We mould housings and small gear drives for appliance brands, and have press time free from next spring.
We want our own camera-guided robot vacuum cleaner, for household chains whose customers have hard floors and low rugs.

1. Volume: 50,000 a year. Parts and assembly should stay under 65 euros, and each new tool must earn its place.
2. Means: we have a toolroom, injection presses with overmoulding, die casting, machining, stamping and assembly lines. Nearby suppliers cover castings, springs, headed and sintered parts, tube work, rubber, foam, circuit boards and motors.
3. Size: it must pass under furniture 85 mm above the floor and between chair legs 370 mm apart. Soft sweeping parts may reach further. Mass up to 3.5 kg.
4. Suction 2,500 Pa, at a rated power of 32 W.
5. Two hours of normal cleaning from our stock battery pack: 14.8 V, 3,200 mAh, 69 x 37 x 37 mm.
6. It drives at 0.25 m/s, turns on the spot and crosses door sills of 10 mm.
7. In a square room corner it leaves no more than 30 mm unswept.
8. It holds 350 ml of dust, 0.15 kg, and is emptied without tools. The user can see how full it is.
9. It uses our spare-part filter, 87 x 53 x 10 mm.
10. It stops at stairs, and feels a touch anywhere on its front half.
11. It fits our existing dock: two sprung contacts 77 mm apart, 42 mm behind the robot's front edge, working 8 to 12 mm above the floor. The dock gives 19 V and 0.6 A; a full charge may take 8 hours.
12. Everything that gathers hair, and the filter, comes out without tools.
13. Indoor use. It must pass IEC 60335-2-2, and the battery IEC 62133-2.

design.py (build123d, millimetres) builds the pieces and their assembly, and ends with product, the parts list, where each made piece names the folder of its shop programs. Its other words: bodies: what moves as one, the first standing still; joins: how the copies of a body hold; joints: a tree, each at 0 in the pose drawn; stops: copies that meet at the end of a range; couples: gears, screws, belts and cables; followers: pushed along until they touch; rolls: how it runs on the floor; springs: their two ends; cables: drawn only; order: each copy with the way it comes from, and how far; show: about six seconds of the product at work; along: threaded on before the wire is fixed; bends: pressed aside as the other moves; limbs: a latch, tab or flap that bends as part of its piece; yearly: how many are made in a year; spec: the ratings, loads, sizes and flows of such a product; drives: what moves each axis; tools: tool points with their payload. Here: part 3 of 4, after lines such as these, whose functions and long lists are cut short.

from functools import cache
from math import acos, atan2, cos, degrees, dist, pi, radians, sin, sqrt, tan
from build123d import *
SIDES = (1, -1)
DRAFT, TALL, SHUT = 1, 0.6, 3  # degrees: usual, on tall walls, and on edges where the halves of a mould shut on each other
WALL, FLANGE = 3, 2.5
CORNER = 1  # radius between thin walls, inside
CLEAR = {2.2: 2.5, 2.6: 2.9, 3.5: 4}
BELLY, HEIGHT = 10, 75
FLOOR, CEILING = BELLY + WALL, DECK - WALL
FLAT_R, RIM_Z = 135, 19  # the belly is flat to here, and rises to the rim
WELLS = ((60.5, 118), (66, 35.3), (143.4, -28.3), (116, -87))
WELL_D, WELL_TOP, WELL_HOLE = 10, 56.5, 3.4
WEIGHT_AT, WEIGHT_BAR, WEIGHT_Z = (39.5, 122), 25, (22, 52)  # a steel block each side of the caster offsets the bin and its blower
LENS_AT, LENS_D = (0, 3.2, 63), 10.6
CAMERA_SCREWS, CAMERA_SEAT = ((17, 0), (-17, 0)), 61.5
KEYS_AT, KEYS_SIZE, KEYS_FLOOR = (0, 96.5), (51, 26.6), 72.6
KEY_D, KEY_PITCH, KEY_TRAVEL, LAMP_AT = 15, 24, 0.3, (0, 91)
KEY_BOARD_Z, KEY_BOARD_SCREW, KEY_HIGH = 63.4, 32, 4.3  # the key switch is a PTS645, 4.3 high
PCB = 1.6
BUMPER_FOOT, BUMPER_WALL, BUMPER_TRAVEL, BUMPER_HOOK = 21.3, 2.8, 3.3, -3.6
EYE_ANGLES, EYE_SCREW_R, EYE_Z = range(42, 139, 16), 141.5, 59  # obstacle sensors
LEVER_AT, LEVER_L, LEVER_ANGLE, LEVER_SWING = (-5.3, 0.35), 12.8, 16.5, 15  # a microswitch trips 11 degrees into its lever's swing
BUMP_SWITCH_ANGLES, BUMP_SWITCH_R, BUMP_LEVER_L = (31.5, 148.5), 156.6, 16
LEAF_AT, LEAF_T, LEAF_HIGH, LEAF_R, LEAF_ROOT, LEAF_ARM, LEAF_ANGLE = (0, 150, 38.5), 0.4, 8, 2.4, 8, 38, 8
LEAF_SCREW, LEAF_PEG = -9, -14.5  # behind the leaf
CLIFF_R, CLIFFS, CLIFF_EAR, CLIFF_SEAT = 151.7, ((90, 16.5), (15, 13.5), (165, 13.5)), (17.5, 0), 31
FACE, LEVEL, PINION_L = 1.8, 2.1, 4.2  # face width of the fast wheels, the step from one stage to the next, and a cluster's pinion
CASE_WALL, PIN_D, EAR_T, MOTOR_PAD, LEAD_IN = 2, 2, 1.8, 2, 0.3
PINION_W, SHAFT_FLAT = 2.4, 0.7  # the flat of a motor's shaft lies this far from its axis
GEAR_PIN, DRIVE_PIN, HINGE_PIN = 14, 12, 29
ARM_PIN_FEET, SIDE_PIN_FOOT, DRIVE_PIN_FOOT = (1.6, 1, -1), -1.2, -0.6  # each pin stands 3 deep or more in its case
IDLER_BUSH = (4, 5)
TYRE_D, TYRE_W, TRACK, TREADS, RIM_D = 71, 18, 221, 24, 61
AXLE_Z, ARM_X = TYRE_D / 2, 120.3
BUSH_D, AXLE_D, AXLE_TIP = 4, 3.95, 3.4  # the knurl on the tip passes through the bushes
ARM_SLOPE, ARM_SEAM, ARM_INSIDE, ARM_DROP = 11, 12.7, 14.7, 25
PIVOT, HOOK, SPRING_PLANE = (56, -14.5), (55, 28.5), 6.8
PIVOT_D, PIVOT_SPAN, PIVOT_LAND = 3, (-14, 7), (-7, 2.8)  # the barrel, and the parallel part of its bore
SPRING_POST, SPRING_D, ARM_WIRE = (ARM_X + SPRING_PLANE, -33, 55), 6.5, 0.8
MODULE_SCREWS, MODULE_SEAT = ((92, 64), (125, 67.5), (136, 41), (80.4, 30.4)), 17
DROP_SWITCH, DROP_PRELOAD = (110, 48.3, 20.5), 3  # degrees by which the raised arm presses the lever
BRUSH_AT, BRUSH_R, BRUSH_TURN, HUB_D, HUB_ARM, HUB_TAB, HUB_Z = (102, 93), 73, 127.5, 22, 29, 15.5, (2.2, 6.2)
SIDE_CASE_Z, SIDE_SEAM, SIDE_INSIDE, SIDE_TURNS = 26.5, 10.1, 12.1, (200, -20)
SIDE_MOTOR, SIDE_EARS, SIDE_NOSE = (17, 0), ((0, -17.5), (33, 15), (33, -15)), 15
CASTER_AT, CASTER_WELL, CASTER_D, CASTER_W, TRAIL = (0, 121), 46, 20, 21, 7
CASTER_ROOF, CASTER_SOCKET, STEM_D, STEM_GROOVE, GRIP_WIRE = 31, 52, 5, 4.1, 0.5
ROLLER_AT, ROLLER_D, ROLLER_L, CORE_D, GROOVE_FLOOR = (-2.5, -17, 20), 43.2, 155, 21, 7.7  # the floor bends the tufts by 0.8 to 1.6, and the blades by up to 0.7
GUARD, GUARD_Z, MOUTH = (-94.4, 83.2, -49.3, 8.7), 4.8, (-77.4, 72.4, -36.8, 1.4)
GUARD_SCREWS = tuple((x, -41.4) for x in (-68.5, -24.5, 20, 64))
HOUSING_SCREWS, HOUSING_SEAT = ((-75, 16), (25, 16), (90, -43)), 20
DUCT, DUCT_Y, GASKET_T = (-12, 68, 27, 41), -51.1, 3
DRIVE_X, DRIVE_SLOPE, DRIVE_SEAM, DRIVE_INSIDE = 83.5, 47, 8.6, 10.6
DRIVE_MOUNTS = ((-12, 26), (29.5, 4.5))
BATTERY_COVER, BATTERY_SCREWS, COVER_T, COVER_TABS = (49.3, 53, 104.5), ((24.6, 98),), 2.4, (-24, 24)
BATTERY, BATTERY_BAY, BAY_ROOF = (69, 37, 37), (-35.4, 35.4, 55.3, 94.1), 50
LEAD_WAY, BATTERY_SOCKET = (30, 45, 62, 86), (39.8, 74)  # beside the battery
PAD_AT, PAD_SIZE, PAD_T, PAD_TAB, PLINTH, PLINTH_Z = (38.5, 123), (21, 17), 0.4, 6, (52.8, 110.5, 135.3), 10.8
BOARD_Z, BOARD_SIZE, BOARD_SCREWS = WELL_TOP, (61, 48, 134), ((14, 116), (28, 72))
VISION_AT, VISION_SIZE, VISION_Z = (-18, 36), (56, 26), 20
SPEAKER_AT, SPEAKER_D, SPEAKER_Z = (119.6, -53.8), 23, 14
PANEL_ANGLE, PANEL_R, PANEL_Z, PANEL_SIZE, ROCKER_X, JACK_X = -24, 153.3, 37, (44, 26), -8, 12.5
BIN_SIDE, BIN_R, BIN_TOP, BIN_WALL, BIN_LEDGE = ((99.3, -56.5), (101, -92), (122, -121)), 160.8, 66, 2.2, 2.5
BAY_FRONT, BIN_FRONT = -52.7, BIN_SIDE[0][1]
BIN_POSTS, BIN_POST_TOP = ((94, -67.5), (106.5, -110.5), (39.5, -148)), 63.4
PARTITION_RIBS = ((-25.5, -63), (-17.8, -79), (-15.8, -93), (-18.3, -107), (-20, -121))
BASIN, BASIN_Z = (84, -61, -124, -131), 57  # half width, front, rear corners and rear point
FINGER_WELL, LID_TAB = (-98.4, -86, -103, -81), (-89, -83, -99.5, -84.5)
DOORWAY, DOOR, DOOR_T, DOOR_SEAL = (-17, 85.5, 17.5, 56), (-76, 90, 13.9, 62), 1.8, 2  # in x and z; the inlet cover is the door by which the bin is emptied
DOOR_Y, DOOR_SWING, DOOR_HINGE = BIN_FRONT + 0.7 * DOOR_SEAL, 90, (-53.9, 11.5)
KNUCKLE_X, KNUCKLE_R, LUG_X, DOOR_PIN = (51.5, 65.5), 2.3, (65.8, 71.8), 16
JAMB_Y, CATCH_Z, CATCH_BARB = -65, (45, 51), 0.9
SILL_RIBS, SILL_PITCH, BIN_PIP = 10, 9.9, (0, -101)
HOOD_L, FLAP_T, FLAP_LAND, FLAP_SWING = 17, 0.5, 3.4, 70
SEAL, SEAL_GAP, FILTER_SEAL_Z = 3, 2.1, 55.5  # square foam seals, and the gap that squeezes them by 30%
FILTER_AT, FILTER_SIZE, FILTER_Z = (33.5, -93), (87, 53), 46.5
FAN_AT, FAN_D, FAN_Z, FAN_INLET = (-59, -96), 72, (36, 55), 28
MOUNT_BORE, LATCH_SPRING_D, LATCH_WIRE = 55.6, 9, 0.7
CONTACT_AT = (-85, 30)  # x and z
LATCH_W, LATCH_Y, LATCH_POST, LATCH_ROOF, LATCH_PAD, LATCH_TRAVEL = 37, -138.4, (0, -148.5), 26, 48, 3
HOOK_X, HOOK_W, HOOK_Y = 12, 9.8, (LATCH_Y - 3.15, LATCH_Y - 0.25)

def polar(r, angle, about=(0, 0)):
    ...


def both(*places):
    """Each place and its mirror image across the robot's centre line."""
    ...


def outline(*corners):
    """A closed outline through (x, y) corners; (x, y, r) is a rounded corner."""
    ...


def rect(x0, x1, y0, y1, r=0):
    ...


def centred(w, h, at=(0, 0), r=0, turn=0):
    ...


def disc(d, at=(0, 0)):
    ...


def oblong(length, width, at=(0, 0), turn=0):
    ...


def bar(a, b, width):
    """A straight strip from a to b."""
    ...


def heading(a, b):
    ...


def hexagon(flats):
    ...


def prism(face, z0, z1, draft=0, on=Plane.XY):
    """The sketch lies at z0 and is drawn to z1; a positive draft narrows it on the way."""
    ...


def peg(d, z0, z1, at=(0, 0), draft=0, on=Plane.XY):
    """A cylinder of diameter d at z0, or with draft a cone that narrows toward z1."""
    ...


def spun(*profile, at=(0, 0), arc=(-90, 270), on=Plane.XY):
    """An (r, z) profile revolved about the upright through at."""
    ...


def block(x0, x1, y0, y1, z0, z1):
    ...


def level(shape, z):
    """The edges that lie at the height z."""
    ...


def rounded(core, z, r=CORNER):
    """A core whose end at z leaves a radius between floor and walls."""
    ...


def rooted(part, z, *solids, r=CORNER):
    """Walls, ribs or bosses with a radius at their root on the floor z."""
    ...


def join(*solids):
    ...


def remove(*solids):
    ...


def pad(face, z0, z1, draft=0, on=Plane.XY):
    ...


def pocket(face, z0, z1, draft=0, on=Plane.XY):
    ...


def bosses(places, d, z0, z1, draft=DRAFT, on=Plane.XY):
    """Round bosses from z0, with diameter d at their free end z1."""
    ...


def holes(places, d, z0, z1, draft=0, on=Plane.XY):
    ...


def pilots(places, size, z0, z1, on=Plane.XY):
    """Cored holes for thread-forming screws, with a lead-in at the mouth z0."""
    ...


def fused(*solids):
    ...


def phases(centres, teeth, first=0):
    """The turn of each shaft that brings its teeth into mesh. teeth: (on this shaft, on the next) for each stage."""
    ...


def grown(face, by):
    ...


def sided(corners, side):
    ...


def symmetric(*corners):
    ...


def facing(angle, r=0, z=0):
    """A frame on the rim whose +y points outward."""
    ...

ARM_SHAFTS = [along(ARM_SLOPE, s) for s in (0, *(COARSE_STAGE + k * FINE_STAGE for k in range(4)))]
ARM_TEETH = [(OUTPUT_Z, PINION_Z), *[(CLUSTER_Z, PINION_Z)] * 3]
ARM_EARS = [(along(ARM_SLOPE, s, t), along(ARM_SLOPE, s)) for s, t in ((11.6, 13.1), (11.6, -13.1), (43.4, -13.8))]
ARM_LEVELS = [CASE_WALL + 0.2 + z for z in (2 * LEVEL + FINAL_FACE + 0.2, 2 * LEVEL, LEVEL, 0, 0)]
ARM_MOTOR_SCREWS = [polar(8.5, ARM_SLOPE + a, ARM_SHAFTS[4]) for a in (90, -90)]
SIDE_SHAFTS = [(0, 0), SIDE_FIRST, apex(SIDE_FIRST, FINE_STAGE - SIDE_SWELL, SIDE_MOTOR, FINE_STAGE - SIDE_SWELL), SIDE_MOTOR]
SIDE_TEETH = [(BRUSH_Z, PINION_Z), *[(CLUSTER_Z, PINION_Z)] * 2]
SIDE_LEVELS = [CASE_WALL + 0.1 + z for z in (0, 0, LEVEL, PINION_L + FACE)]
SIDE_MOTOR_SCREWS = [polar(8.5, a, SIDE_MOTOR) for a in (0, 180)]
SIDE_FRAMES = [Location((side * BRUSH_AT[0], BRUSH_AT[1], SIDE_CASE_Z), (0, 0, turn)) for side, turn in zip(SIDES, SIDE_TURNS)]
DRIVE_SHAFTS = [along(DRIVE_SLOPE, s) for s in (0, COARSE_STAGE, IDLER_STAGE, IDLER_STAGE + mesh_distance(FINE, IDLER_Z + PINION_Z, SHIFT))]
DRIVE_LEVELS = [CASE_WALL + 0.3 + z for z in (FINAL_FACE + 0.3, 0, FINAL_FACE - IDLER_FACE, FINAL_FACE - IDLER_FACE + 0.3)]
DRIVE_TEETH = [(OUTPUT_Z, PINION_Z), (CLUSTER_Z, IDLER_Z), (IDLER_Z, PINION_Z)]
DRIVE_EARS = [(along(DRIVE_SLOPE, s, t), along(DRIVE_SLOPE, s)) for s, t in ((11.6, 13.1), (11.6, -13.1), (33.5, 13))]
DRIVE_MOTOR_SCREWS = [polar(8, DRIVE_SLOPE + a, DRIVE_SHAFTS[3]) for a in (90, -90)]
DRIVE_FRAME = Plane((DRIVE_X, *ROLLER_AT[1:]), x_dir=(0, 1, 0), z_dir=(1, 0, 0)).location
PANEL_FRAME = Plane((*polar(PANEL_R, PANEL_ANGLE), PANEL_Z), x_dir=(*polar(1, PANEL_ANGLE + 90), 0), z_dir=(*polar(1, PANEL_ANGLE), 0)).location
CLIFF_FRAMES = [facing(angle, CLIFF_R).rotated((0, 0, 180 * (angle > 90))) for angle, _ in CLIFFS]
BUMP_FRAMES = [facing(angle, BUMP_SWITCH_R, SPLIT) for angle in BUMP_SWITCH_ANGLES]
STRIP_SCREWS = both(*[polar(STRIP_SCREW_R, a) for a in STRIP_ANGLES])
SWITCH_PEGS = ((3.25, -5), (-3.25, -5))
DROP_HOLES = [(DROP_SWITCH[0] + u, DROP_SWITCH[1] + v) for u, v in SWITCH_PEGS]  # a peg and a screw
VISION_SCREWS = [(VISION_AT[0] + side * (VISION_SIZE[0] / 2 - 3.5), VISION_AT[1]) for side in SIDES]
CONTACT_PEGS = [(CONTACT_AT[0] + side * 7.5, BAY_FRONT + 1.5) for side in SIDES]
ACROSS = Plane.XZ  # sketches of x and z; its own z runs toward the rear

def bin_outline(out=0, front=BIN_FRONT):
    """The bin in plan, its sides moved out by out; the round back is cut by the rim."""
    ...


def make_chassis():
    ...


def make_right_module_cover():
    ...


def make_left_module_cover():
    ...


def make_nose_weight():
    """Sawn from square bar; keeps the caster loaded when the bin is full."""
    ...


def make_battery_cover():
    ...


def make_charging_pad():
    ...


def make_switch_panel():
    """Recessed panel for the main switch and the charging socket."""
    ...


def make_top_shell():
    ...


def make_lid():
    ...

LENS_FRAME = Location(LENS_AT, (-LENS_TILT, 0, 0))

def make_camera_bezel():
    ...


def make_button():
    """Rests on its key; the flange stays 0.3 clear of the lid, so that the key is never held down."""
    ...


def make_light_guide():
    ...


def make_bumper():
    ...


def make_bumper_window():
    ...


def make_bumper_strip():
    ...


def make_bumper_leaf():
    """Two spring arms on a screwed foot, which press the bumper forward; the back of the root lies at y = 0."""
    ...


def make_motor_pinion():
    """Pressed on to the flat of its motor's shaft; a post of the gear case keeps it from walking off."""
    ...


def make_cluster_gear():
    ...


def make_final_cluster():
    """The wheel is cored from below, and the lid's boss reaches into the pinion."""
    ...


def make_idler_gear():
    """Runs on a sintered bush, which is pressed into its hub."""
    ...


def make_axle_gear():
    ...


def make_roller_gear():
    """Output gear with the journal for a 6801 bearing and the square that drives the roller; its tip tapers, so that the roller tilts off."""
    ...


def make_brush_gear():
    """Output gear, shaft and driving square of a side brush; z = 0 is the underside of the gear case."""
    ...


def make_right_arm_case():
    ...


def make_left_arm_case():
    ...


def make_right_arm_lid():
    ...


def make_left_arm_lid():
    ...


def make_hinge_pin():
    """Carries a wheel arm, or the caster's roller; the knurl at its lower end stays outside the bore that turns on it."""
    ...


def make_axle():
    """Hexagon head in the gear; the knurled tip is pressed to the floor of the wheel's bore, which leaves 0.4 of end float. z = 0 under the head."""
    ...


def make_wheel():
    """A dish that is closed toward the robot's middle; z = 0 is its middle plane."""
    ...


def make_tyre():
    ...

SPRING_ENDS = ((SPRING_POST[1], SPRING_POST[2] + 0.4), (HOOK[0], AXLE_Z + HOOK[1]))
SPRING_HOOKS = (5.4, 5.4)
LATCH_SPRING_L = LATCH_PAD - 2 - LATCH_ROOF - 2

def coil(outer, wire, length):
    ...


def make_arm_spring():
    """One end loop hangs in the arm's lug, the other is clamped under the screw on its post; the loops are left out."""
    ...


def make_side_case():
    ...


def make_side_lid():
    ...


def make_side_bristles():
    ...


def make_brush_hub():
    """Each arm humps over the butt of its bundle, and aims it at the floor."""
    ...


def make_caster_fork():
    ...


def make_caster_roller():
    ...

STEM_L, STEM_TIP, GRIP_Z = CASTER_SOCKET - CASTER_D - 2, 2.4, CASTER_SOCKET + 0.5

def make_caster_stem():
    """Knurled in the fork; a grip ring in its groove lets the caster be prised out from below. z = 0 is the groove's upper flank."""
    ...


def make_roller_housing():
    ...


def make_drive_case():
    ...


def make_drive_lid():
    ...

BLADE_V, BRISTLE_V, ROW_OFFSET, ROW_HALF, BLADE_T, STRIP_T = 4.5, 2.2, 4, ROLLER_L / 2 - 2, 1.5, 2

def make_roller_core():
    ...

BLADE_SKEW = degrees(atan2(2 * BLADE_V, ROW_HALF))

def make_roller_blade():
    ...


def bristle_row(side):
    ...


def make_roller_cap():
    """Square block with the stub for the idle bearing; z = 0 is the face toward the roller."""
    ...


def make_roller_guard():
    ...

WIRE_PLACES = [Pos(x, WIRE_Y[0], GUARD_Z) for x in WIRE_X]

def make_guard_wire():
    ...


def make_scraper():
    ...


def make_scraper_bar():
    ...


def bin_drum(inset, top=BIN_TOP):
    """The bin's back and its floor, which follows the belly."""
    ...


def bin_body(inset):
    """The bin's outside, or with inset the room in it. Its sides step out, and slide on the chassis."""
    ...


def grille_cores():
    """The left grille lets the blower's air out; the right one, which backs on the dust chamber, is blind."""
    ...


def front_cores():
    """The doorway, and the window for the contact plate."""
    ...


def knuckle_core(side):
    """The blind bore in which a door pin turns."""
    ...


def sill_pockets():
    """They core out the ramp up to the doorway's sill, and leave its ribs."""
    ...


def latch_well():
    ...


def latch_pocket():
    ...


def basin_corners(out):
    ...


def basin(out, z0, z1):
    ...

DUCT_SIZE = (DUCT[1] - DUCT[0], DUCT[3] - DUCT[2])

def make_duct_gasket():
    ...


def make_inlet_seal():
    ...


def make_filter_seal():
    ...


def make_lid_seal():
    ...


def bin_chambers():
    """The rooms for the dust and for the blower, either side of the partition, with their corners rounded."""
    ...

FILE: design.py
def make_bin_body():
    with BuildPart() as part:
        join(bin_body(0))
        floor, seat_z = BELLY + BIN_WALL, FAN_Z[0] - 2
        ribs = [prism(bar(at, polar(3.6, heading(at, FAN_AT), at), 1.4), 5, FAN_Z[0] - 3, TALL) for at in PARTITION_RIBS]
        ribs += [prism(centred(2, 6, (FAN_AT[0] + 13.6, FAN_AT[1] - 38)), 5, FAN_Z[0] + 8, TALL),  # keeps the blower from turning
                 spun((26.5, 5), (31.7, 5), (31.7, floor), (30.2, floor, CORNER), (29.9, seat_z), (28.3, seat_z), (28, floor, CORNER), (26.5, floor), at=FAN_AT, arc=(-65, 240))]
        x0, x1, sill, _ = DOORWAY  # the jambs that the door's catches snap behind, and a ramp by which dirt slides over the sill
        ribs += [prism(rect(edge - 1.8, edge + 1.8, JAMB_Y, BIN_FRONT - 0.5), CATCH_Z[1] + 1.5, 5, -TALL) for edge in (x0 - 0.2, x1 + 0.2)]
        ribs += [prism(outline((BIN_FRONT, BELLY), (BIN_FRONT, sill), (BIN_FRONT - 3, sill), (BIN_FRONT - 13.7, BELLY)), x0 - 1, x1 + 1, on=Plane.YZ)]
        for at in both(*BIN_POSTS):
            way = 0 if abs(at[1]) < 90 else heading((0, 0), (abs(at[0]), at[1]))
            toward = polar(9, way, (abs(at[0]), at[1]))
            ribs += [peg(4.1, BIN_POST_TOP, 5, at, -0.5), prism(bar(at, (toward[0] * (1 if at[0] > 0 else -1), toward[1]), 2.1), 5, BIN_POST_TOP, 0.5)]
        remove(*[room.cut(*ribs) for room in bin_chambers()])
        remove(basin(2.1, BIN_TOP + 1, BASIN_Z), prism(outline(*basin_corners(2.1)), BIN_TOP - CORNER, BIN_TOP + 1, -45))  # clear of the top's basin and its root
        remove(latch_pocket(), latch_well())
        holes([LATCH_POST], 6.4, LATCH_ROOF - 1, LATCH_ROOF + 3)
        remove(*grille_cores(), *front_cores())
        pilots(both(*BIN_POSTS), 2, BIN_POST_TOP, BIN_POST_TOP - 9)
        remove(*sill_pockets(), prism(rect(-30.5, 30.5, -156, LATCH_Y + 2, 6), 5, RIM_Z + 1) - bin_drum(0.6))  # the second is the recess round the latch's foot
        (y, z), r = DOOR_HINGE, KNUCKLE_R
        bosses([BIN_PIP], 4.4, BELLY + 1, z - r)  # the gate's pip, level with the knuckles
        knuckle = outline((BIN_FRONT - 1.5, z - r), (y + r, z - r, r - 0.1), (y + r, z + r, r - 0.1), (BIN_FRONT - 1.5, z + r))
        for side in SIDES:
            pad(knuckle, side * KNUCKLE_X[0], side * KNUCKLE_X[1], on=Plane.YZ)
            remove(knuckle_core(side))
    return part.part


def filter_well(out, z0, z1):
    return prism(centred(FILTER_SIZE[0] + 0.8 + 2 * out, FILTER_SIZE[1] + 0.8 + 2 * out, FILTER_AT, 1 + out), z0, z1, DRAFT)


def make_bin_top():
    top, (w, h) = BIN_TOP + 2, FILTER_SIZE
    with BuildPart() as part:
        pad((bin_outline(BIN_LEDGE) & disc(2 * BIN_R)).faces()[0], BIN_TOP, top)
        rooted(part, BIN_TOP, basin(2, BIN_TOP + 0.5, BASIN_Z), prism(grown(rect(*FINGER_WELL, 3), 1.8), BIN_TOP + 0.5, BASIN_Z + 0.3, DRAFT))
        rooted(part, BASIN_Z, filter_well(SEAL_GAP + 1.4, BASIN_Z + 0.5, FILTER_SEAL_Z - 2))
        rooted(part, FILTER_SEAL_Z - 2, filter_well(1.8, BASIN_Z + 0.5, FILTER_Z - 2))
        bosses(both(*BIN_POSTS), 7, BIN_TOP + 0.5, BIN_POST_TOP)
        remove(rounded(basin(0, top + 0.1, BASIN_Z + 2), BASIN_Z + 2), filter_well(0, BASIN_Z + 3, FILTER_Z), filter_well(SEAL_GAP - 0.35, BASIN_Z + 3, FILTER_SEAL_Z))
        remove(*[prism(centred(w / 3 - 3.4, h / 3 - 3, (FILTER_AT[0] + i * (w / 3 - 0.6), FILTER_AT[1] + j * (h / 3 - 0.6)), 1.5), FILTER_Z - 3, FILTER_Z + 1) for i in (-1, 0, 1) for j in (-1, 0, 1)])
        holes([FAN_AT], FAN_INLET, BASIN_Z - 1, BASIN_Z + 3)
        remove(rounded(prism(rect(*FINGER_WELL, 3), top + 0.1, BASIN_Z + 2.3, DRAFT), BASIN_Z + 2.3))  # a finger gets under the lid's tab
        pocket(grown(rect(*LID_TAB), 0.4), top - 2.3, top + 1)
        for at in both((HOOK_X, sum(HOOK_Y) / 2 - 0.1)):
            pocket(centred(HOOK_W + 0.2, HOOK_Y[1] - HOOK_Y[0] + 0.3, at), BIN_TOP - 1, top + 1)
        holes(both(*BIN_POSTS), 4.6, top + 0.1, BIN_POST_TOP + 1.8)
        holes(both(*BIN_POSTS), CLEAR[2.2], BIN_POST_TOP - 1, top)
    return part.part


def make_filter_lid():
    top = BIN_TOP + 2
    with BuildPart() as part:
        join(basin(-0.2, top, top - 2.4), basin(-SEAL_GAP, top - 2.4, BASIN_Z + 2.05))
        remove(rounded(basin(-SEAL_GAP - 1.8, BASIN_Z + 2, top - 2.4), top - 2.4))
        pad(rect(*LID_TAB, 1.5), top, top - 2)
        ribs = [prism(centred(FILTER_SIZE[0] - 4, 1.4, (FILTER_AT[0], FILTER_AT[1] + y)), top - 1, FILTER_Z + 12.1, DRAFT) for y in (-16, 16)]
        rooted(part, top - 2.4, *ribs, r=CORNER / 2)  # they hold the filter down
        pocket(centred(66, 46, (36, -93), 3), top - 0.3, top + 1)
        pocket(outline((-62, -92), (-52, -99), (-52, -85)), top - 0.3, top + 1)
        for x in (-49, -45.5, -42):
            pocket(centred(1.6, 12, (x, -92)), top - 0.3, top + 1)
    return part.part


DUCT_AT = ((DUCT[0] + DUCT[1]) / 2, (DUCT[2] + DUCT[3]) / 2)
ON_DOOR = Pos(-DUCT_AT[0], -DUCT_AT[1])  # from the robot's x and z to the door's x and y; its z runs into the bin from its inner face
HOOD_MOUTH, HOOD_DROP = (DUCT_SIZE[0] - 2, DUCT_SIZE[1] - 5), 2

def hood_tip(out):
    """The mouth of the inlet's hood, or with out = 2 its rim, whose top is the land for the flap."""
    w, h = HOOD_MOUTH
    return rect(-w / 2 - out, w / 2 + out, -h / 2 - HOOD_DROP - out, h / 2 - HOOD_DROP + out * FLAP_LAND / 2, 3 + out)


def inlet_hood(out, z0, z1):
    root = centred(DUCT_SIZE[0] + 2 * out, DUCT_SIZE[1] + 2 * out, r=3 + out)
    return fused(prism(root, 3, z0, 0 if out else -DRAFT), Solid.make_loft([(Pos(0, 0, z) * f).outer_wire() for f, z in ((root, 3), (hood_tip(out), z1))], ruled=True))


def door_catch(edge, way):
    """A spring arm inside the jamb at x = edge; the barb's back slopes, so that a finger in the inlet pulls the door open."""
    reach, x = DOOR_Y - JAMB_Y, edge - way * 0.35
    side_view = ((0, -1), (0, reach - 0.15), (CATCH_BARB, reach + 0.75), (CATCH_BARB, reach + 1.2), (-0.2, reach + 3.6), (-1.1, reach + 3.6), (-1.4, -1))
    return ON_DOOR * (prism(outline(*[(x + way * u, z) for u, z in side_view]), -CATCH_Z[0] + 1, -CATCH_Z[1] - 1, on=ACROSS) & prism(rect(x - 4, x + 4, *CATCH_Z), -1, reach + 4, TALL))


def on_hinge(*corners):
    """Corners (forward, up) from the door's hinge, as a sketch across the door."""
    y, z = DOOR_HINGE
    return outline(*[(z + v - DUCT_AT[1], DOOR_Y - y - u, *r) for u, v, *r in corners])


def make_inlet_cover():
    """The bin's door. A pin is pressed into each of its two lugs, whose heels meet the bin's edge when it is open."""
    r, inner, top = KNUCKLE_R, DOOR_Y - DOOR_HINGE[0], DOOR[2] - DOOR_HINGE[1]
    heel = heading((0, 0), (BIN_FRONT - DOOR_HINGE[0], BELLY - DOOR_HINGE[1])) + DOOR_SWING
    lug = on_hinge((inner, top + 1), (inner, top - 0.2), (-2.1, 1), (-2.1, -0.9), (-0.9, -2.1), polar(r, heel), polar(3.6, heel), (2.6, -2), (r, -1), (r, 1), (inner + DOOR_T, top), (inner + DOOR_T, top + 1))
    with BuildPart() as part:
        pad(ON_DOOR * rect(*DOOR, 3), -DOOR_T, 0)
        rooted(part, 0, inlet_hood(2, -1, HOOD_L))
        join(door_catch(DOORWAY[0], -1), door_catch(DOORWAY[1], 1))
        remove(inlet_hood(0, -2, HOOD_L + 0.1))
        for side in SIDES:
            x0, x1 = (side * x - DUCT_AT[0] for x in LUG_X)
            pad(lug, x0, x1, TALL, Plane.YZ)
            holes([(DOOR_HINGE[1] - DUCT_AT[1], inner)], PIN_D - 0.03, x0, x1, on=Plane.YZ)
            holes([(DOOR_HINGE[1] - DUCT_AT[1], inner)], PIN_D - 0.03, x1 - side * 1.5, x1, -8, Plane.YZ)
    return part.part


def flap_corners():
    box = hood_tip(2).bounding_box()
    return [(round(x, 1), round(y, 1), 4) for x, y in ((box.min.X, box.min.Y), (box.max.X, box.min.Y), (box.max.X, box.max.Y), (box.min.X, box.max.Y))]


def make_inlet_flap():
    """Hangs by its top edge over the hood's mouth: the air lifts it, and it keeps the dirt in when the fan stops."""
    with BuildPart() as part:
        pad(outline(*flap_corners()), 0, FLAP_T)
    return part.part


def latch_plan(inset):
    x = LATCH_W / 2 - inset
    return (rect(-x, x, -170, LATCH_Y - inset) & disc(2 * (BIN_R - 0.5 - inset))).faces()[0]


def make_bin_latch():
    """Thumb pad in a pocket of the back wall; its two hooks stand up into the top shell."""
    foot, top, y = LATCH_ROOF + 2 + LATCH_TRAVEL, BIN_TOP - 0.2, LATCH_Y
    with BuildPart() as part:
        join(prism(latch_plan(0), LATCH_PAD, foot, TALL), prism(latch_plan(0), LATCH_PAD, top, TALL))
        under, over = prism(latch_plan(1.8), foot - 0.1, LATCH_PAD - 2, TALL), prism(rect(2 - LATCH_W / 2, LATCH_W / 2 - 2, -170, y - 2.1), LATCH_PAD, top + 1, -TALL)
        pocket(oblong(16, 10, (0, y - 12.5)), LATCH_PAD - 0.4, LATCH_PAD + 1)
        catch, ramp = HOOK_Y  # the ramp rises at 41 degrees, so that pushing the bin home presses the latch down
        hook = outline((ramp, LATCH_PAD - 1), (ramp, CEILING - 0.4), (catch + 0.4, CEILING + 1.8), (catch, CEILING + 1.8), (catch - 0.03, top), (catch - 0.25, LATCH_PAD - 1))
        hooks = [prism(hook, -20, 20, on=Plane.YZ) & prism(centred(HOOK_W, 10, at), LATCH_PAD - 1, HEIGHT, TALL) for at in both((HOOK_X, y))]
        remove(under.fillet(CORNER, under.edges() - level(under, foot - 0.1)), over.fillet(CORNER, over.edges() - level(over, top + 1)))
        join(*hooks)
        rooted(part, LATCH_PAD - 2, peg(5.8, LATCH_ROOF, LATCH_PAD - 1, LATCH_POST, -TALL), r=CORNER / 2)
        pilots([LATCH_POST], 2.6, LATCH_ROOF, LATCH_PAD - 2.5)
    return part.part


def make_latch_foot():
    """The amber plate under the bin, which keeps the latch from rising; z = 0 is its top."""
    with BuildPart() as part:
        pad(centred(LATCH_W - 1, 16.4, (0, 0.6), 1.5), 0, -2)
        join(spun((5.4, -1), (7, -1), (6.9, -4.5), (5.5, -4.5)))
        holes([(0, 0)], CLEAR[2.6], -3, 1)
    return part.part


def make_latch_spring():
    return coil(LATCH_SPRING_D, LATCH_WIRE, LATCH_SPRING_L)


def ring(outer, inner, thick):
    with BuildPart() as part:
        Cylinder(outer / 2, thick, align=(Align.CENTER, Align.CENTER, Align.MIN))
        Cylinder(inner / 2, thick, align=(Align.CENTER, Align.CENTER, Align.MIN), mode=Mode.SUBTRACT)
    return part.part


def make_blower_mount():
    return ring(64, MOUNT_BORE, 2)


def make_blower_seal():
    return ring(FAN_INLET + 14, FAN_INLET, 3)


# ---------------------------------------------------------------- circuit boards


def main_board_corners():
    half, y0, y1 = BOARD_SIZE
    right = ((half, y0), (half, 104), (52, 124), (30, y1))
    return (*right, *sided(right[::-1], -1))


def make_main_board():
    with BuildPart() as part:
        pad(outline(*main_board_corners()), 0, PCB)
        holes(both(*BOARD_SCREWS), 2.7, -1, 3)
    return part.part


KEY_BOARD_SIZE = (72, 22)


def make_key_board():
    with BuildPart() as part:
        pad(centred(*KEY_BOARD_SIZE), 0, PCB)
        holes(both((KEY_BOARD_SCREW, 0)), 2.7, -1, 3)
    return part.part


# ---------------------------------------------------------------- bought parts


@cache
def screw(d, length, head=None):
    """Pan head with a cross recess; head: (diameter, height) of a machine screw."""
    across, high = head or (round(1.9 * d, 1), 0.83 * d)
    tip = [(d / 2, 0.12 * d - length), (0.38 * d, -length)] if head else [(d / 2, 0.8 * d - length), (0.1 * d, -length)]
    with BuildPart() as part:
        join(spun((0, high), (0.32 * across, high), (across / 2, 0.55 * high), (across / 2, 0), (d / 2, 0), *tip, (0, -length)))
        remove(*[prism(centred(0.55 * across, 0.13 * across, turn=a), 0.45 * high, high + 1) for a in (0, 90)])
    return part.part


@cache
def dowel(d, length):
    with BuildPart() as part:
        join(spun((0, 0), (0.4 * d, 0), (d / 2, 0.1 * d), (d / 2, length - 0.1 * d), (0.4 * d, length), (0, length)))
    return part.part


def motor_can(d, length, boss, pitch, thread):
    """Brushed motor; the front face lies at z = 0 and the shaft points to +z."""
    with BuildPart() as part:
        join(spun((0, 1.6), (boss / 2, 1.6), (boss / 2, 0), (d / 2, 0, 1), (d / 2, -length, 0.6), (0, -length)))
        join(*[block(x - 0.25, x + 0.25, -1, 1, -length - 2.6, -length + 1) for x in (d * 0.33, -d * 0.33)])
        holes([(0, 0)], PIN_D + 0.1, -length - 1, 3)
        holes([(0, pitch / 2), (0, -pitch / 2)], thread, 1, -3.5)
    return part.part


def motor_shaft(back, front):
    with BuildPart() as part:
        join(spun((0, -back), (PIN_D / 2, -back), (PIN_D / 2, front - 0.2), (PIN_D / 2 - 0.2, front), (0, front)))
        pocket(rect(SHAFT_FLAT, 2, -2, 2), front - PINION_W, front)
    return part.part


def make_encoder_board():
    """Hall board, soldered to the motor's tags; z = 0 lies on the motor's back."""
    with BuildPart() as part:
        pad(disc(22), 0, -1.2)
        join(block(-6, 6, 6.5, 10.5, -5.5, -1.2), block(-2, 2, -8.8, -6.2, -3.6, -1.2))
        holes([(0, 0)], 5, -2, 1)
        remove(*[block(x - 0.28, x + 0.28, -1.03, 1.03, -3, 1) for x in (24.4 * 0.33, -24.4 * 0.33)])
    return part.part


def switch_body():
    """Lies flat; its lever is on the +y side."""
    with BuildPart() as part:
        join(block(-6.4, 6.4, -6.5, 0, 0, 5.8), *[block(x - 0.45, x + 0.45, -9, -6.5, 2.7, 3.1) for x in (-5, 0, 5)])
        join(*[block(LEVER_AT[0] - 0.8, LEVER_AT[0] + 0.8, 0, 0.9, z, z + 0.85) for z in (0, 4.95)])
        holes([LEVER_AT], 0.65, -1, 7)
        holes(SWITCH_PEGS, 2.1, -1, 7)
    return part.part


def switch_lever(length):
    with BuildPart() as part:
        pad(bar((0, 0), (length, 0), 0.3), 0.9, 4.9)
        join(peg(0.6, 0, 5.8))
    return part.part


def make_cliff_sensor():
    with BuildPart() as part:
        pad(centred(24, 6.9, r=1), 18, CLIFF_SEAT + 2)
        join(prism(bar((8, 0), CLIFF_EAR, 4), CLIFF_SEAT, CLIFF_SEAT + 2), peg(5, CLIFF_SEAT, CLIFF_SEAT + 2, CLIFF_EAR), block(-2, 6, -3, 1, CLIFF_SEAT + 2, CLIFF_SEAT + 5))
        remove(*[block(x - 4, x + 4, -2.4, 2.4, 17, 20) for x in (-6, 6)])
        holes([CLIFF_EAR], CLEAR[2.2], CLIFF_SEAT - 1, CLIFF_SEAT + 3)
    return part.part


def make_obstacle_sensor():
    """z = 0 is the face of its ear; it looks along +y."""
    with BuildPart() as part:
        join(block(-7, 7, 4, 12.3, -8, 0), block(-3, 3, 0, 5, -2, 0), peg(6, -2, 0), *[peg(4, -12, -13.4, (x, -4), on=ACROSS) for x in (-3.2, 3.2)])
        holes([(0, 0)], CLEAR[2.2], -3, 1)
    return part.part


def make_camera():
    """Sensor board and lens holder on a bracket with two ears."""
    with BuildPart() as part:
        join(LENS_FRAME * block(-6.5, 6.5, -6.5, 6.5, -11, -4), LENS_FRAME * block(-9, 9, -8, 8, -12.5, -11), LENS_FRAME * peg(LENS_D + 2.4, -4, -2.8))
        for x, y in CAMERA_SCREWS:
            join(prism(bar((x / 3, y - 2), (x, y), 5), CAMERA_SEAT - 2, CAMERA_SEAT), peg(6, CAMERA_SEAT - 2, CAMERA_SEAT, (x, y)))
        remove(LENS_FRAME * peg(LENS_D + 5, -2.8, 5))
        holes(CAMERA_SCREWS, CLEAR[2.2], CAMERA_SEAT - 3, CAMERA_SEAT + 1)
    return part.part


def make_camera_lens():
    with BuildPart() as part:
        join(spun((0, -2.8), (LENS_D / 2, -2.8), (LENS_D / 2, 0.5, 0.3), (3.4, 0.5), (3.2, 0.2), (2, 1, 2), (0, 1.1)))
    return part.part


def make_vision_module():
    with BuildPart() as part:
        pad(centred(*VISION_SIZE, r=2), 0, PCB)
        join(block(-14, 10, -9, 9, PCB, PCB + 3), block(12, 20, -13, -9, PCB, PCB + 2), block(12, 21, 8, 13, PCB, PCB + 4))
        holes([(x - VISION_AT[0], 0) for x, _ in VISION_SCREWS], 2.7, -1, 3)
    return part.part


def make_battery():
    w, d, h = BATTERY
    with BuildPart() as part:
        pad(centred(d, h, (0, h / 2), 9), -w / 2, w / 2, on=Plane.YZ)
    return part.part


def make_grip_ring():
    """Open wire ring; z = 0 is its top."""
    with BuildPart() as part:
        with BuildSketch(Plane.XZ):
            with Locations((STEM_D / 2 + 0.05, -GRIP_WIRE / 2)):
                Circle(GRIP_WIRE / 2)
        revolve(revolution_arc=290)
    return part.part


def make_battery_socket():
    """Snaps into its panel from below; z = 0 is the panel's underside."""
    with BuildPart() as part:
        join(block(-3.5, 3.5, -5.5, 5.5, -8, 4.2), block(-4.2, 4.2, -6.5, 6.5, -1.2, 0))
        pad(symmetric((5.9, 2.3), (5.5, 4.2)), -1.5, 1.5, on=Plane.YZ)
        remove(block(-2.55, 2.55, -4.55, 4.55, -9, -1.5), block(-4, 0, -1.6, 1.6, -5.5, -3.5))
    return part.part


def make_battery_plug():
    with BuildPart() as part:
        join(block(-2.5, 2.5, -4.5, 4.5, -13, -1.5))
        pad(outline((-2.5, -3.7), (-2.95, -5.5), (-2.5, -5.5)), -1.5, 1.5, on=ACROSS)  # latch
    return part.part


def make_speaker():
    with BuildPart() as part:
        join(spun((0, 0.8), (9.8, 0.8), (10, 0), (SPEAKER_D / 2, 0), (SPEAKER_D / 2, 3), (6.5, 3.6), (6.5, 6), (0, 6)))
    return part.part


def make_rocker_switch():
    with BuildPart() as part:
        join(block(-9.5, 9.5, -6.35, 6.35, -11, 0), block(-10.5, 10.5, -7.5, 7.5, 0, 2), *[block(x - 0.4, x + 0.4, -2.4, 2.4, -17.1, -11) for x in (-3.5, 3.5)])
        pad(outline((-8.3, 2), (8.3, 2), (8.3, 5.1), (-8.3, 3)), -5, 5, on=ACROSS)
    return part.part


def make_charging_socket():
    with BuildPart() as part:
        join(spun((0, -13), (3.25, -13), (3.25, -8), (4, -8), (4, 0), (5, 0), (5, 2), (2.85, 2), (2.85, -7), (1, -7), (1, 1), (0, 1)))
    return part.part


def make_socket_nut():
    with BuildPart() as part:
        pad(hexagon(13), 0, 4)
        holes([(0, 0)], 8, -1, 5)
    return part.part


def make_key_switch():
    with BuildPart() as part:
        pad(centred(6, 6), 0, 3.4)
        holes([(0, 0)], 3.6, 2 - KEY_TRAVEL, 4)
    return part.part


def make_key_plunger():
    with BuildPart() as part:
        join(peg(3.5, 2, KEY_HIGH))
    return part.part


def make_spring_contacts():
    """Four sprung pins, on the chassis; y = 0 is the bay's front wall."""
    with BuildPart() as part:
        join(block(-10, 10, 0, 5, -3, 3), *[peg(1.2, 0, BAY_FRONT - BIN_FRONT - 1.4, (x, 0), on=ACROSS) for x in (-3.75, -1.25, 1.25, 3.75)])
        holes([(x - CONTACT_AT[0], y - BAY_FRONT) for x, y in CONTACT_PEGS], 1.8, -4, 4)
    return part.part


def make_contact_plate():
    """Four pads, in the bin's front wall; y = 0 is their face."""
    with BuildPart() as part:
        join(block(-7.5, 7.5, -1.4, 0, -4, 4), block(-6, 6, -6, -1.4, -2.5, 2.5))
        pad(symmetric((6.4, -4.15), (6, -6)), -1.5, 1.5)  # barbs
    return part.part


def make_blower():
    """Scroll with its outlet to the rear, brushless motor, steel plate and driver board; z = 0 is the scroll's underside."""
    r, high = FAN_D / 2, FAN_Z[1] - FAN_Z[0]
    with BuildPart() as part:
        join(peg(FAN_D, 0, high), block(15, r - 0.5, -40, 0, 0, high), peg(55.4, 0, -4), peg(28, -4, -13))
        join(prism(centred(32, 32, r=2, turn=45), -13, -14.5), prism(centred(24, 12, polar(17, 135), turn=45), -11.4, -13), prism(centred(11, 8, (-5, -20), turn=-10), -10, -15))
        remove(peg(FAN_D - 5, 1.5, high - 1.5), block(16.5, r - 2, -41, 0, 1.5, high - 1.5), peg(FAN_INLET, 5, high + 1), peg(3.1, -12, 5))
    return part.part


def make_impeller():
    with BuildPart() as part:
        join(spun((0, -11), (1.5, -11), (1.5, 2.2), (29, 2.2), (29, 3.4), (6, 3.4), (3, 8), (0, 8)), spun((14, 15.2), (29, 11), (29, 12.2), (14, 16.4)))
        join(*[prism(bar(polar(14.6, a), polar(28.4, a + 42), 1), 3, 16) & spun((13, 2.5), (30, 2.5), (30, 11.3), (13, 16)) for a in range(0, 360, 40)])
    return part.part


def make_prefilter():
    with BuildPart() as part:
        pad(centred(*FILTER_SIZE, r=1), 0, 2)
        pocket(centred(FILTER_SIZE[0] - 6, FILTER_SIZE[1] - 6), 0.6, 3)
    return part.part


def make_hepa_filter():
    w, h = FILTER_SIZE
    with BuildPart() as part:
        pad(centred(w, h, r=1), 0, 10)
        for k in range(20):  # pleats
            x = 3.5 - w / 2 + 4 * k
            pocket(outline((x + 0.3, 10.1), (x + 3.7, 10.1), (x + 2, 1.5)), 2 - h / 2, h / 2 - 2, on=ACROSS)
        join(*[prism(centred(1.2, 20, (side * (w / 2 - 1.5), 0)), 9, 16) for side in SIDES])  # tabs to lift it by
    return part.part


# ---------------------------------------------------------------- placing


def down(at, z):
    """A screw that is driven from above."""
    return Pos(*at[:2], z)


def up(at, z):
    """A screw that is driven from below."""
    return Location((*at[:2], z), (180, 0, 0))


def shaft(at, z, turn=0, flip=False):
    return Pos(*at, z) * Rot(0, 0, turn) * Rot(180 * flip, 0, 0)


def arm(side, at=(0, 0), z=0, turn=0, flip=False):
    """A place in the right arm's frame, or its mirror image on the left."""
    frame = Plane((side * ARM_X, 0, AXLE_Z), x_dir=(0, 1, 0), z_dir=(side, 0, 0)).location
    return frame * shaft((at[0], side * at[1]), z, side * turn, flip)


def blade_place(turn, side):
    way = Vector(side * cos(radians(BLADE_SKEW)), sin(radians(BLADE_SKEW)), 0)
    normal = way.cross(Vector(0, 0, 1))
    return Pos(*ROLLER_AT) * Rot(turn, 0, 0) * Plane(Vector(0, -BLADE_V, GROOVE_FLOOR) + way * 0.15 - normal * (BLADE_T / 2), x_dir=way, z_dir=normal).location


def spring_place(side):
    (y0, z0), (y1, z1) = SPRING_ENDS
    way = Vector(0, y1 - y0, z1 - z0).normalized()
    return Plane(Vector(side * SPRING_POST[0], y0, z0) + way * SPRING_HOOKS[0], z_dir=way).location


def along_x(x, way=1):
    return Plane((x, *ROLLER_AT[1:]), x_dir=(0, 1, 0), z_dir=(way, 0, 0)).location


def rearward(y, at=DUCT_AT):
    """On the duct's axis, or at another x and z, with z toward the rear."""
    return Plane((at[0], y, at[1]), x_dir=(1, 0, 0), z_dir=(0, -1, 0)).location


ARM_PHASES, DRIVE_PHASES = phases(ARM_SHAFTS, ARM_TEETH), phases(DRIVE_SHAFTS, DRIVE_TEETH)
BRUSH_PLACES = [Location((side * BRUSH_AT[0], BRUSH_AT[1], 0), (0, 0, 90 + side * BRUSH_TURN)) for side in SIDES]
SIDE_PHASES = [phases(SIDE_SHAFTS, SIDE_TEETH, 90 + side * BRUSH_TURN - turn) for side, turn in zip(SIDES, SIDE_TURNS)]
SIDE_TOP = SIDE_INSIDE + CASE_WALL
TURNED_OVER = Location((0, 0, 5.8), (0, 180, 0))
SWITCH_PLACES = [BUMP_FRAMES[0].location * TURNED_OVER, BUMP_FRAMES[1].location, Pos(*DROP_SWITCH), Pos(*sided([DROP_SWITCH], -1)[0]) * TURNED_OVER]
LEVER_PRELOADS = (0, 0, DROP_PRELOAD, DROP_PRELOAD)
LEVER_PLACES = [place * shaft(LEVER_AT, 0, LEVER_ANGLE - preload) for place, preload in zip(SWITCH_PLACES, LEVER_PRELOADS)]
KEY_PLACES = both((KEY_PITCH / 2, KEYS_AT[1]))
WHEEL_MOTOR_L, SIDE_MOTOR_L, ROLLER_MOTOR_L = 30.8, 19.5, 38

# Sockets of the main board: pins, the middle of the mouth, and the way that it faces
EDGE, REAR_EDGE, FRONT_EDGE = BOARD_SIZE
SOCKETS = {"battery": (3, 43, REAR_EDGE, -90), "main switch": (2, 31, REAR_EDGE, -90), "roller": (2, 21.5, REAR_EDGE, -90), "charger": (2, 12, REAR_EDGE, -90),
           "speaker": (2, 2, REAR_EDGE, -90), "vision": (4, -10, REAR_EDGE, -90), "keys": (5, -25, REAR_EDGE, -90), "fan": (4, -41, REAR_EDGE, -90),
           "front cliff": (3, 15, FRONT_EDGE, 90), "obstacles": (4, -15.5, FRONT_EDGE, 90)}
for side, hand in zip(SIDES, ("right", "left")):
    SOCKETS |= {f"{hand} drop": (2, side * 54, REAR_EDGE, -90), f"{hand} pad": (2, side * 25, FRONT_EDGE, 90)}
    SOCKETS |= {f"{hand} {name}": (pins, side * EDGE, y, 90 - 90 * side) for name, pins, y in (("wheel", 5, 64), ("brush", 2, 77.2), ("cliff", 3, 88), ("bumper", 2, 99))}

if __name__ == "__main__":
    pinion, fine_cluster, final_cluster = make_motor_pinion(), make_cluster_gear(), make_final_cluster()
    axle, axle_gear, wheel, tyre, arm_spring = make_axle(), make_axle_gear(), make_wheel(), make_tyre(), make_arm_spring()
    axle_bush, brush_bush, magnet, encoder = ring(7, BUSH_D + 0.01, 4), ring(9, 6.01, 4), ring(10, PIN_D - 0.03, 2.4), make_encoder_board()
    wheel_motor, wheel_rotor = motor_can(24.4, WHEEL_MOTOR_L, 6.4, 17, 2), motor_shaft(WHEEL_MOTOR_L + 4, MOTOR_PAD + ARM_LEVELS[4] - 0.1 + PINION_W)
    side_motor, side_rotor = motor_can(32, SIDE_MOTOR_L, 6.4, 17, 2), motor_shaft(SIDE_MOTOR_L, SIDE_TOP - SIDE_LEVELS[3])
    side_case, side_lid, brush_gear, hub, bristles = make_side_case(), make_side_lid(), make_brush_gear(), make_brush_hub(), make_side_bristles()
    switch, lever, bump_switch, bump_lever = switch_body(), switch_lever(LEVER_L), switch_body(), switch_lever(BUMP_LEVER_L)
    cliff, eye, pad_plate, weight = make_cliff_sensor(), make_obstacle_sensor(), make_charging_pad(), make_nose_weight()
    button, key_switch, plunger, wire, blade = make_button(), make_key_switch(), make_key_plunger(), make_guard_wire(), make_roller_blade()
    leading_row, trailing_row, hinge_pin = bristle_row(1), bristle_row(-1), make_hinge_pin()
    sides = list(zip(SIDE_FRAMES, SIDE_PHASES))
    assembly = Compound(children=[
        Location() * make_chassis(),  # Chassis-1
        Location() * make_top_shell(),  # Top shell-1
        *[up(at, WELL_TOP - WALL) * screw(2.6, 10) for at in both(*WELLS)],  # Shell screw
        Location() * make_lid(),  # Lid-1
        Location() * make_camera_bezel(),  # Camera bezel-1
        Location() * make_camera(),  # Camera-1
        LENS_FRAME * make_camera_lens(),  # Camera lens-1
        *[up(at, CAMERA_SEAT - 2) * screw(2.2, 8) for at in CAMERA_SCREWS],  # Camera screw
        *[Pos(*at, KEYS_FLOOR - 1.6) * button for at in KEY_PLACES],  # Button
        Pos(*LAMP_AT, KEYS_FLOOR - 1.6) * make_light_guide(),  # Light guide-1
        Pos(*KEYS_AT, KEY_BOARD_Z) * make_key_board(),  # Key board-1
        *[Pos(*at, KEY_BOARD_Z + PCB) * key_switch for at in KEY_PLACES],  # Key switch
        *[Pos(*at, KEY_BOARD_Z + PCB) * plunger for at in KEY_PLACES],  # Key plunger
        *[up(at, KEY_BOARD_Z) * screw(2.2, 6.5) for at in both((KEY_BOARD_SCREW, KEYS_AT[1]))],  # Key board screw
        *[facing(a, EYE_SCREW_R, EYE_Z).location * eye for a in EYE_ANGLES],  # Obstacle sensor
        *[up(polar(EYE_SCREW_R, a), EYE_Z - 2) * screw(2.2, 8) for a in EYE_ANGLES],  # Obstacle sensor screw
        Location() * make_bumper(),  # Bumper-1
        Location() * make_bumper_window(),  # Bumper window-1
        Location() * make_bumper_strip(),  # Bumper strip-1
        *[up(at, BUMPER_FOOT - WALL + 1.3) * screw(2.2, 8) for at in STRIP_SCREWS],  # Strip screw
        Pos(*LEAF_AT) * make_bumper_leaf(),  # Bumper leaf-1
        down((0, LEAF_AT[1] + LEAF_SCREW), LEAF_AT[2] + LEAF_T) * screw(2.2, 6.5),  # Leaf screw-1
        *[place * bump_switch for place in SWITCH_PLACES[:2]],  # Bumper switch
        *[place * bump_lever for place in LEVER_PLACES[:2]],  # Bumper lever
        *[place * switch for place in SWITCH_PLACES[2:]],  # Microswitch
        *[place * lever for place in LEVER_PLACES[2:]],  # Switch lever
        *[down(at, DROP_SWITCH[2] + 5.8) * screw(2, 10) for at in both(DROP_HOLES[1])],  # Drop switch screw
        *[frame.location * cliff for frame in CLIFF_FRAMES],  # Cliff sensor
        *[frame.location * down(CLIFF_EAR, CLIFF_SEAT + 2) * screw(2.2, 8) for frame in CLIFF_FRAMES],  # Cliff sensor screw
        *[Pos(*at, PLINTH_Z - PAD_T) * pad_plate for at in both(PAD_AT)],  # Charging pad
        *[Pos(*at, WEIGHT_Z[0]) * weight for at in both(WEIGHT_AT)],  # Nose weight
        *[down(at, WEIGHT_Z[1]) * screw(3.5, 38) for at in both(WEIGHT_AT)],  # Weight screw
        Pos(0, sum(BATTERY_BAY[2:]) / 2, BELLY + COVER_T) * make_battery(),  # Battery-1
        Pos(*BATTERY_SOCKET, BAY_ROOF) * make_battery_socket(),  # Battery socket-1
        Pos(*BATTERY_SOCKET, BAY_ROOF) * make_battery_plug(),  # Battery plug-1
        Location() * make_battery_cover(),  # Battery cover-1
        *[up(at, BELLY + 1.3) * screw(2.2, 6.5) for at in both(*BATTERY_SCREWS)],  # Battery screw
        Pos(0, 0, BOARD_Z) * make_main_board(),  # Main board-1
        *[down(at, BOARD_Z + PCB) * screw(2.2, 6.5) for at in both(*BOARD_SCREWS)],  # Board screw
        Pos(*VISION_AT, VISION_Z) * make_vision_module(),  # Vision module-1
        *[down(at, VISION_Z + PCB) * screw(2.2, 6.5) for at in VISION_SCREWS],  # Vision screw
        Pos(*SPEAKER_AT, SPEAKER_Z) * make_speaker(),  # Speaker-1
        PANEL_FRAME * make_switch_panel(),  # Switch panel-1
        PANEL_FRAME * Pos(ROCKER_X, 0, 2) * make_rocker_switch(),  # Main switch-1
        PANEL_FRAME * Pos(JACK_X, 0, 2) * make_charging_socket(),  # Charging socket-1
        PANEL_FRAME * Pos(JACK_X, 0, -4) * make_socket_nut(),  # Socket nut-1
        Pos(CONTACT_AT[0], BAY_FRONT, CONTACT_AT[1]) * make_spring_contacts(),  # Spring contacts-1
        Pos(*CASTER_AT) * make_caster_fork(),  # Caster fork-1
        Location((0, CASTER_AT[1] - TRAIL, CASTER_D / 2), (0, 90, 0)) * make_caster_roller(),  # Caster roller-1
        Pos(*CASTER_AT, GRIP_Z) * make_caster_stem(),  # Caster stem-1
        Pos(*CASTER_AT, GRIP_Z) * make_grip_ring(),  # Grip ring-1
        Location() * make_right_module_cover(),  # Right module cover-1
        Location() * make_left_module_cover(),  # Left module cover-1
        *[up(at, MODULE_SEAT - 1.6) * screw(2.2, 6.5) for at in both(*MODULE_SCREWS)],  # Module screw
        arm(1) * make_right_arm_case(),  # Right arm case-1
        arm(-1) * make_left_arm_case(),  # Left arm case-1
        arm(1) * make_right_arm_lid(),  # Right arm lid-1
        arm(-1) * make_left_arm_lid(),  # Left arm lid-1
        *[arm(side, at, ARM_SEAM + EAR_T) * screw(2.2, 8) for side in SIDES for at, _ in ARM_EARS],  # Arm screw
        *[arm(side, PIVOT, PIVOT_SPAN[0] - 3.7) * hinge_pin for side in SIDES],  # Hinge pin
        Location((HINGE_PIN / 2, CASTER_AT[1] - TRAIL, CASTER_D / 2), (0, -90, 0)) * hinge_pin,  # Hinge pin-3
        *[arm(side, at, foot) * dowel(PIN_D, GEAR_PIN) for side in SIDES for at, foot in zip(ARM_SHAFTS[1:4], ARM_PIN_FEET)],  # Arm gear pin
        *[arm(side, ARM_SHAFTS[4], -MOTOR_PAD, ARM_SLOPE) * wheel_motor for side in SIDES],  # Wheel motor
        *[arm(side, ARM_SHAFTS[4], -MOTOR_PAD, ARM_PHASES[4]) * wheel_rotor for side in SIDES],  # Wheel rotor

        *[arm(side, at, CASE_WALL) * screw(2, 6, (4, 1.6)) for side in SIDES for at in ARM_MOTOR_SCREWS],  # Wheel motor screw
        *[arm(side, ARM_SHAFTS[4], -MOTOR_PAD - WHEEL_MOTOR_L, ARM_SLOPE + 90 - 90 * side) * encoder for side in SIDES],  # Encoder board
        *[arm(side, ARM_SHAFTS[4], -MOTOR_PAD - WHEEL_MOTOR_L - 4) * magnet for side in SIDES],  # Encoder magnet
        *[arm(side, ARM_SHAFTS[4], ARM_LEVELS[4] - 0.1, ARM_PHASES[4]) * pinion for side in SIDES],  # Motor pinion
        *[arm(side, ARM_SHAFTS[k], ARM_LEVELS[k], ARM_PHASES[k]) * fine_cluster for side in SIDES for k in (3, 2)],  # Cluster gear
        *[arm(side, ARM_SHAFTS[1], ARM_LEVELS[1], ARM_PHASES[1]) * final_cluster for side in SIDES],  # Final cluster
        *[arm(side, z=ARM_LEVELS[0] + 0.1) * axle_gear for side in SIDES],  # Axle gear
        *[arm(side, z=ARM_LEVELS[0] + 2) * axle for side in SIDES],  # Axle
        *[arm(side, z=z) * axle_bush for side in SIDES for z in (-8.6, ARM_LEVELS[0] - 4)],  # Axle bush
        *[arm(side, z=TRACK / 2 - ARM_X) * wheel for side in SIDES],  # Wheel
        *[arm(side, z=TRACK / 2 - ARM_X) * tyre for side in SIDES],  # Tyre
        *[spring_place(side) * arm_spring for side in SIDES],  # Arm spring
        *[down(at, SPRING_POST[2] + ARM_WIRE) * screw(4.2, 13) for at in both(SPRING_POST[:2])],  # Spring screw
        *[frame * side_case for frame in SIDE_FRAMES],  # Side case
        *[frame * side_lid for frame in SIDE_FRAMES],  # Side lid
        *[frame * down(at, SIDE_SEAM + EAR_T) * screw(2.6, 19) for frame in SIDE_FRAMES for at in SIDE_EARS],  # Side case screw
        *[frame * Pos(*at, SIDE_PIN_FOOT) * dowel(PIN_D, GEAR_PIN) for frame in SIDE_FRAMES for at in SIDE_SHAFTS[1:3]],  # Side gear pin
        *[frame * shaft(SIDE_MOTOR, SIDE_TOP, 90, True) * side_motor for frame in SIDE_FRAMES],  # Side motor
        *[frame * shaft(SIDE_MOTOR, SIDE_TOP, turns[3], True) * side_rotor for frame, turns in sides],  # Side rotor
        *[frame * up(at, SIDE_INSIDE) * screw(2, 4, (4, 1.6)) for frame in SIDE_FRAMES for at in SIDE_MOTOR_SCREWS],  # Side motor screw
        *[frame * shaft(SIDE_MOTOR, SIDE_LEVELS[3], turns[3]) * pinion for frame, turns in sides],  # Motor pinion
        *[frame * shaft(SIDE_SHAFTS[k], SIDE_LEVELS[k] + FACE + PINION_L, turns[k], True) * fine_cluster for frame, turns in sides for k in (2, 1)],  # Cluster gear
        *[frame * shaft((0, 0), 0, turns[0]) * brush_gear for frame, turns in sides],  # Brush gear
        *[frame * Pos(0, 0, -SIDE_NOSE) * brush_bush for frame in SIDE_FRAMES],  # Brush bush
        *[place * hub for place in BRUSH_PLACES],  # Brush hub
        *[place * Rot(0, 0, a) * bristles for place in BRUSH_PLACES for a in (0, 120, 240)],  # Side bristles
        Location() * make_roller_housing(),  # Roller housing-1
        *[down(at, HOUSING_SEAT + 2) * screw(2.6, 8) for at in HOUSING_SCREWS],  # Housing screw
        rearward(DUCT_Y) * make_duct_gasket(),  # Duct gasket-1
        DRIVE_FRAME * make_drive_case(),  # Drive case-1
        DRIVE_FRAME * make_drive_lid(),  # Drive lid-1
        *[DRIVE_FRAME * down(at, DRIVE_SEAM + EAR_T) * screw(2.2, 8) for at, _ in DRIVE_EARS],  # Drive lid screw
        *[DRIVE_FRAME * down(at, CASE_WALL) * screw(2.6, 13) for at in DRIVE_MOUNTS],  # Drive mount screw
        *[DRIVE_FRAME * Pos(*at, DRIVE_PIN_FOOT) * dowel(PIN_D - 0.01, DRIVE_PIN) for at in DRIVE_SHAFTS[1:3]],  # Drive gear pin
        DRIVE_FRAME * shaft(DRIVE_SHAFTS[3], -MOTOR_PAD, DRIVE_SLOPE) * motor_can(27.7, ROLLER_MOTOR_L, 10, 16, 2.5),  # Roller motor-1
        DRIVE_FRAME * shaft(DRIVE_SHAFTS[3], -MOTOR_PAD, DRIVE_PHASES[3]) * motor_shaft(ROLLER_MOTOR_L, MOTOR_PAD + DRIVE_LEVELS[3] + PINION_W),  # Roller rotor-1
        *[DRIVE_FRAME * down(at, CASE_WALL) * screw(2.5, 6, (5, 2.1)) for at in DRIVE_MOTOR_SCREWS],  # Roller motor screw
        DRIVE_FRAME * shaft(DRIVE_SHAFTS[3], DRIVE_LEVELS[3], DRIVE_PHASES[3]) * pinion,  # Motor pinion
        DRIVE_FRAME * shaft(DRIVE_SHAFTS[2], DRIVE_LEVELS[2], DRIVE_PHASES[2]) * make_idler_gear(),  # Idler gear-1
        DRIVE_FRAME * shaft(DRIVE_SHAFTS[2], DRIVE_LEVELS[2]) * ring(IDLER_BUSH[0], PIN_D + 0.02, IDLER_BUSH[1]),  # Idler bush-1
        DRIVE_FRAME * shaft(DRIVE_SHAFTS[1], DRIVE_LEVELS[1], DRIVE_PHASES[1]) * final_cluster,  # Final cluster
        DRIVE_FRAME * Pos(0, 0, DRIVE_LEVELS[0]) * make_roller_gear(),  # Roller gear-1
        DRIVE_FRAME * Pos(0, 0, -5) * ring(21, 15.3, 5),  # Drive bearing outer-1
        DRIVE_FRAME * Pos(0, 0, -5) * ring(14.9, 12, 5),  # Drive bearing inner-1
        Pos(*ROLLER_AT) * make_roller_core(),  # Roller core-1
        *[blade_place(turn, side) * blade for turn in (0, 180) for side in SIDES],  # Roller blade
        *[Location(ROLLER_AT, (turn, 0, 0)) * leading_row for turn in (0, 180)],  # Leading bristle row
        *[Location(ROLLER_AT, (turn, 0, 0)) * trailing_row for turn in (0, 180)],  # Trailing bristle row
        along_x(ROLLER_AT[0] - ROLLER_L / 2) * ring(13, 8.6, 5),  # Idle bearing outer-1
        along_x(ROLLER_AT[0] - ROLLER_L / 2) * ring(8.2, 6, 5),  # Idle bearing inner-1
        along_x(ROLLER_AT[0] - ROLLER_L / 2 - 1.3) * make_roller_cap(),  # Roller cap-1
        Location() * make_roller_guard(),  # Roller guard-1
        *[place * wire for place in WIRE_PLACES],  # Guard wire
        Location() * make_scraper(),  # Scraper-1
        Location() * make_scraper_bar(),  # Scraper bar-1
        *[up(at, GUARD_Z + 1.8) * screw(2.2, 8) for at in GUARD_SCREWS],  # Scraper screw
        Location() * make_bin_body(),  # Bin body-1
        Location() * make_bin_top(),  # Bin top-1
        *[down(at, BIN_POST_TOP + 1.8) * screw(2, 10) for at in both(*BIN_POSTS)],  # Bin screw
        Location() * make_filter_lid(),  # Filter lid-1
        Pos(0, 0, BIN_TOP - 0.4 - SEAL) * make_lid_seal(),  # Lid seal-1
        Pos(*FILTER_AT, FILTER_SEAL_Z) * make_filter_seal(),  # Filter seal-1
        Pos(*FILTER_AT, FILTER_Z) * make_prefilter(),  # Prefilter-1
        Pos(*FILTER_AT, FILTER_Z + 2) * make_hepa_filter(),  # HEPA filter-1
        rearward(DOOR_Y) * make_inlet_cover(),  # Inlet cover-1
        rearward(DOOR_Y, (sum(DOORWAY[:2]) / 2, sum(DOORWAY[2:]) / 2)) * make_inlet_seal(),  # Inlet seal-1
        rearward(DOOR_Y - HOOD_L) * make_inlet_flap(),  # Inlet flap-1
        *[Location((side * LUG_X[1], *DOOR_HINGE), (0, -side * 90, 0)) * dowel(PIN_D, DOOR_PIN) for side in SIDES],  # Door pin
        Location() * make_bin_latch(),  # Bin latch-1
        Pos(*LATCH_POST, LATCH_ROOF) * make_latch_foot(),  # Latch foot-1
        up(LATCH_POST, LATCH_ROOF - 2) * screw(2.6, 8),  # Latch screw-1
        Pos(*LATCH_POST, LATCH_ROOF + 2) * make_latch_spring(),  # Latch spring-1
        Pos(*FAN_AT, FAN_Z[0]) * make_blower(),  # Blower-1
        Pos(*FAN_AT, FAN_Z[0]) * make_impeller(),  # Impeller-1
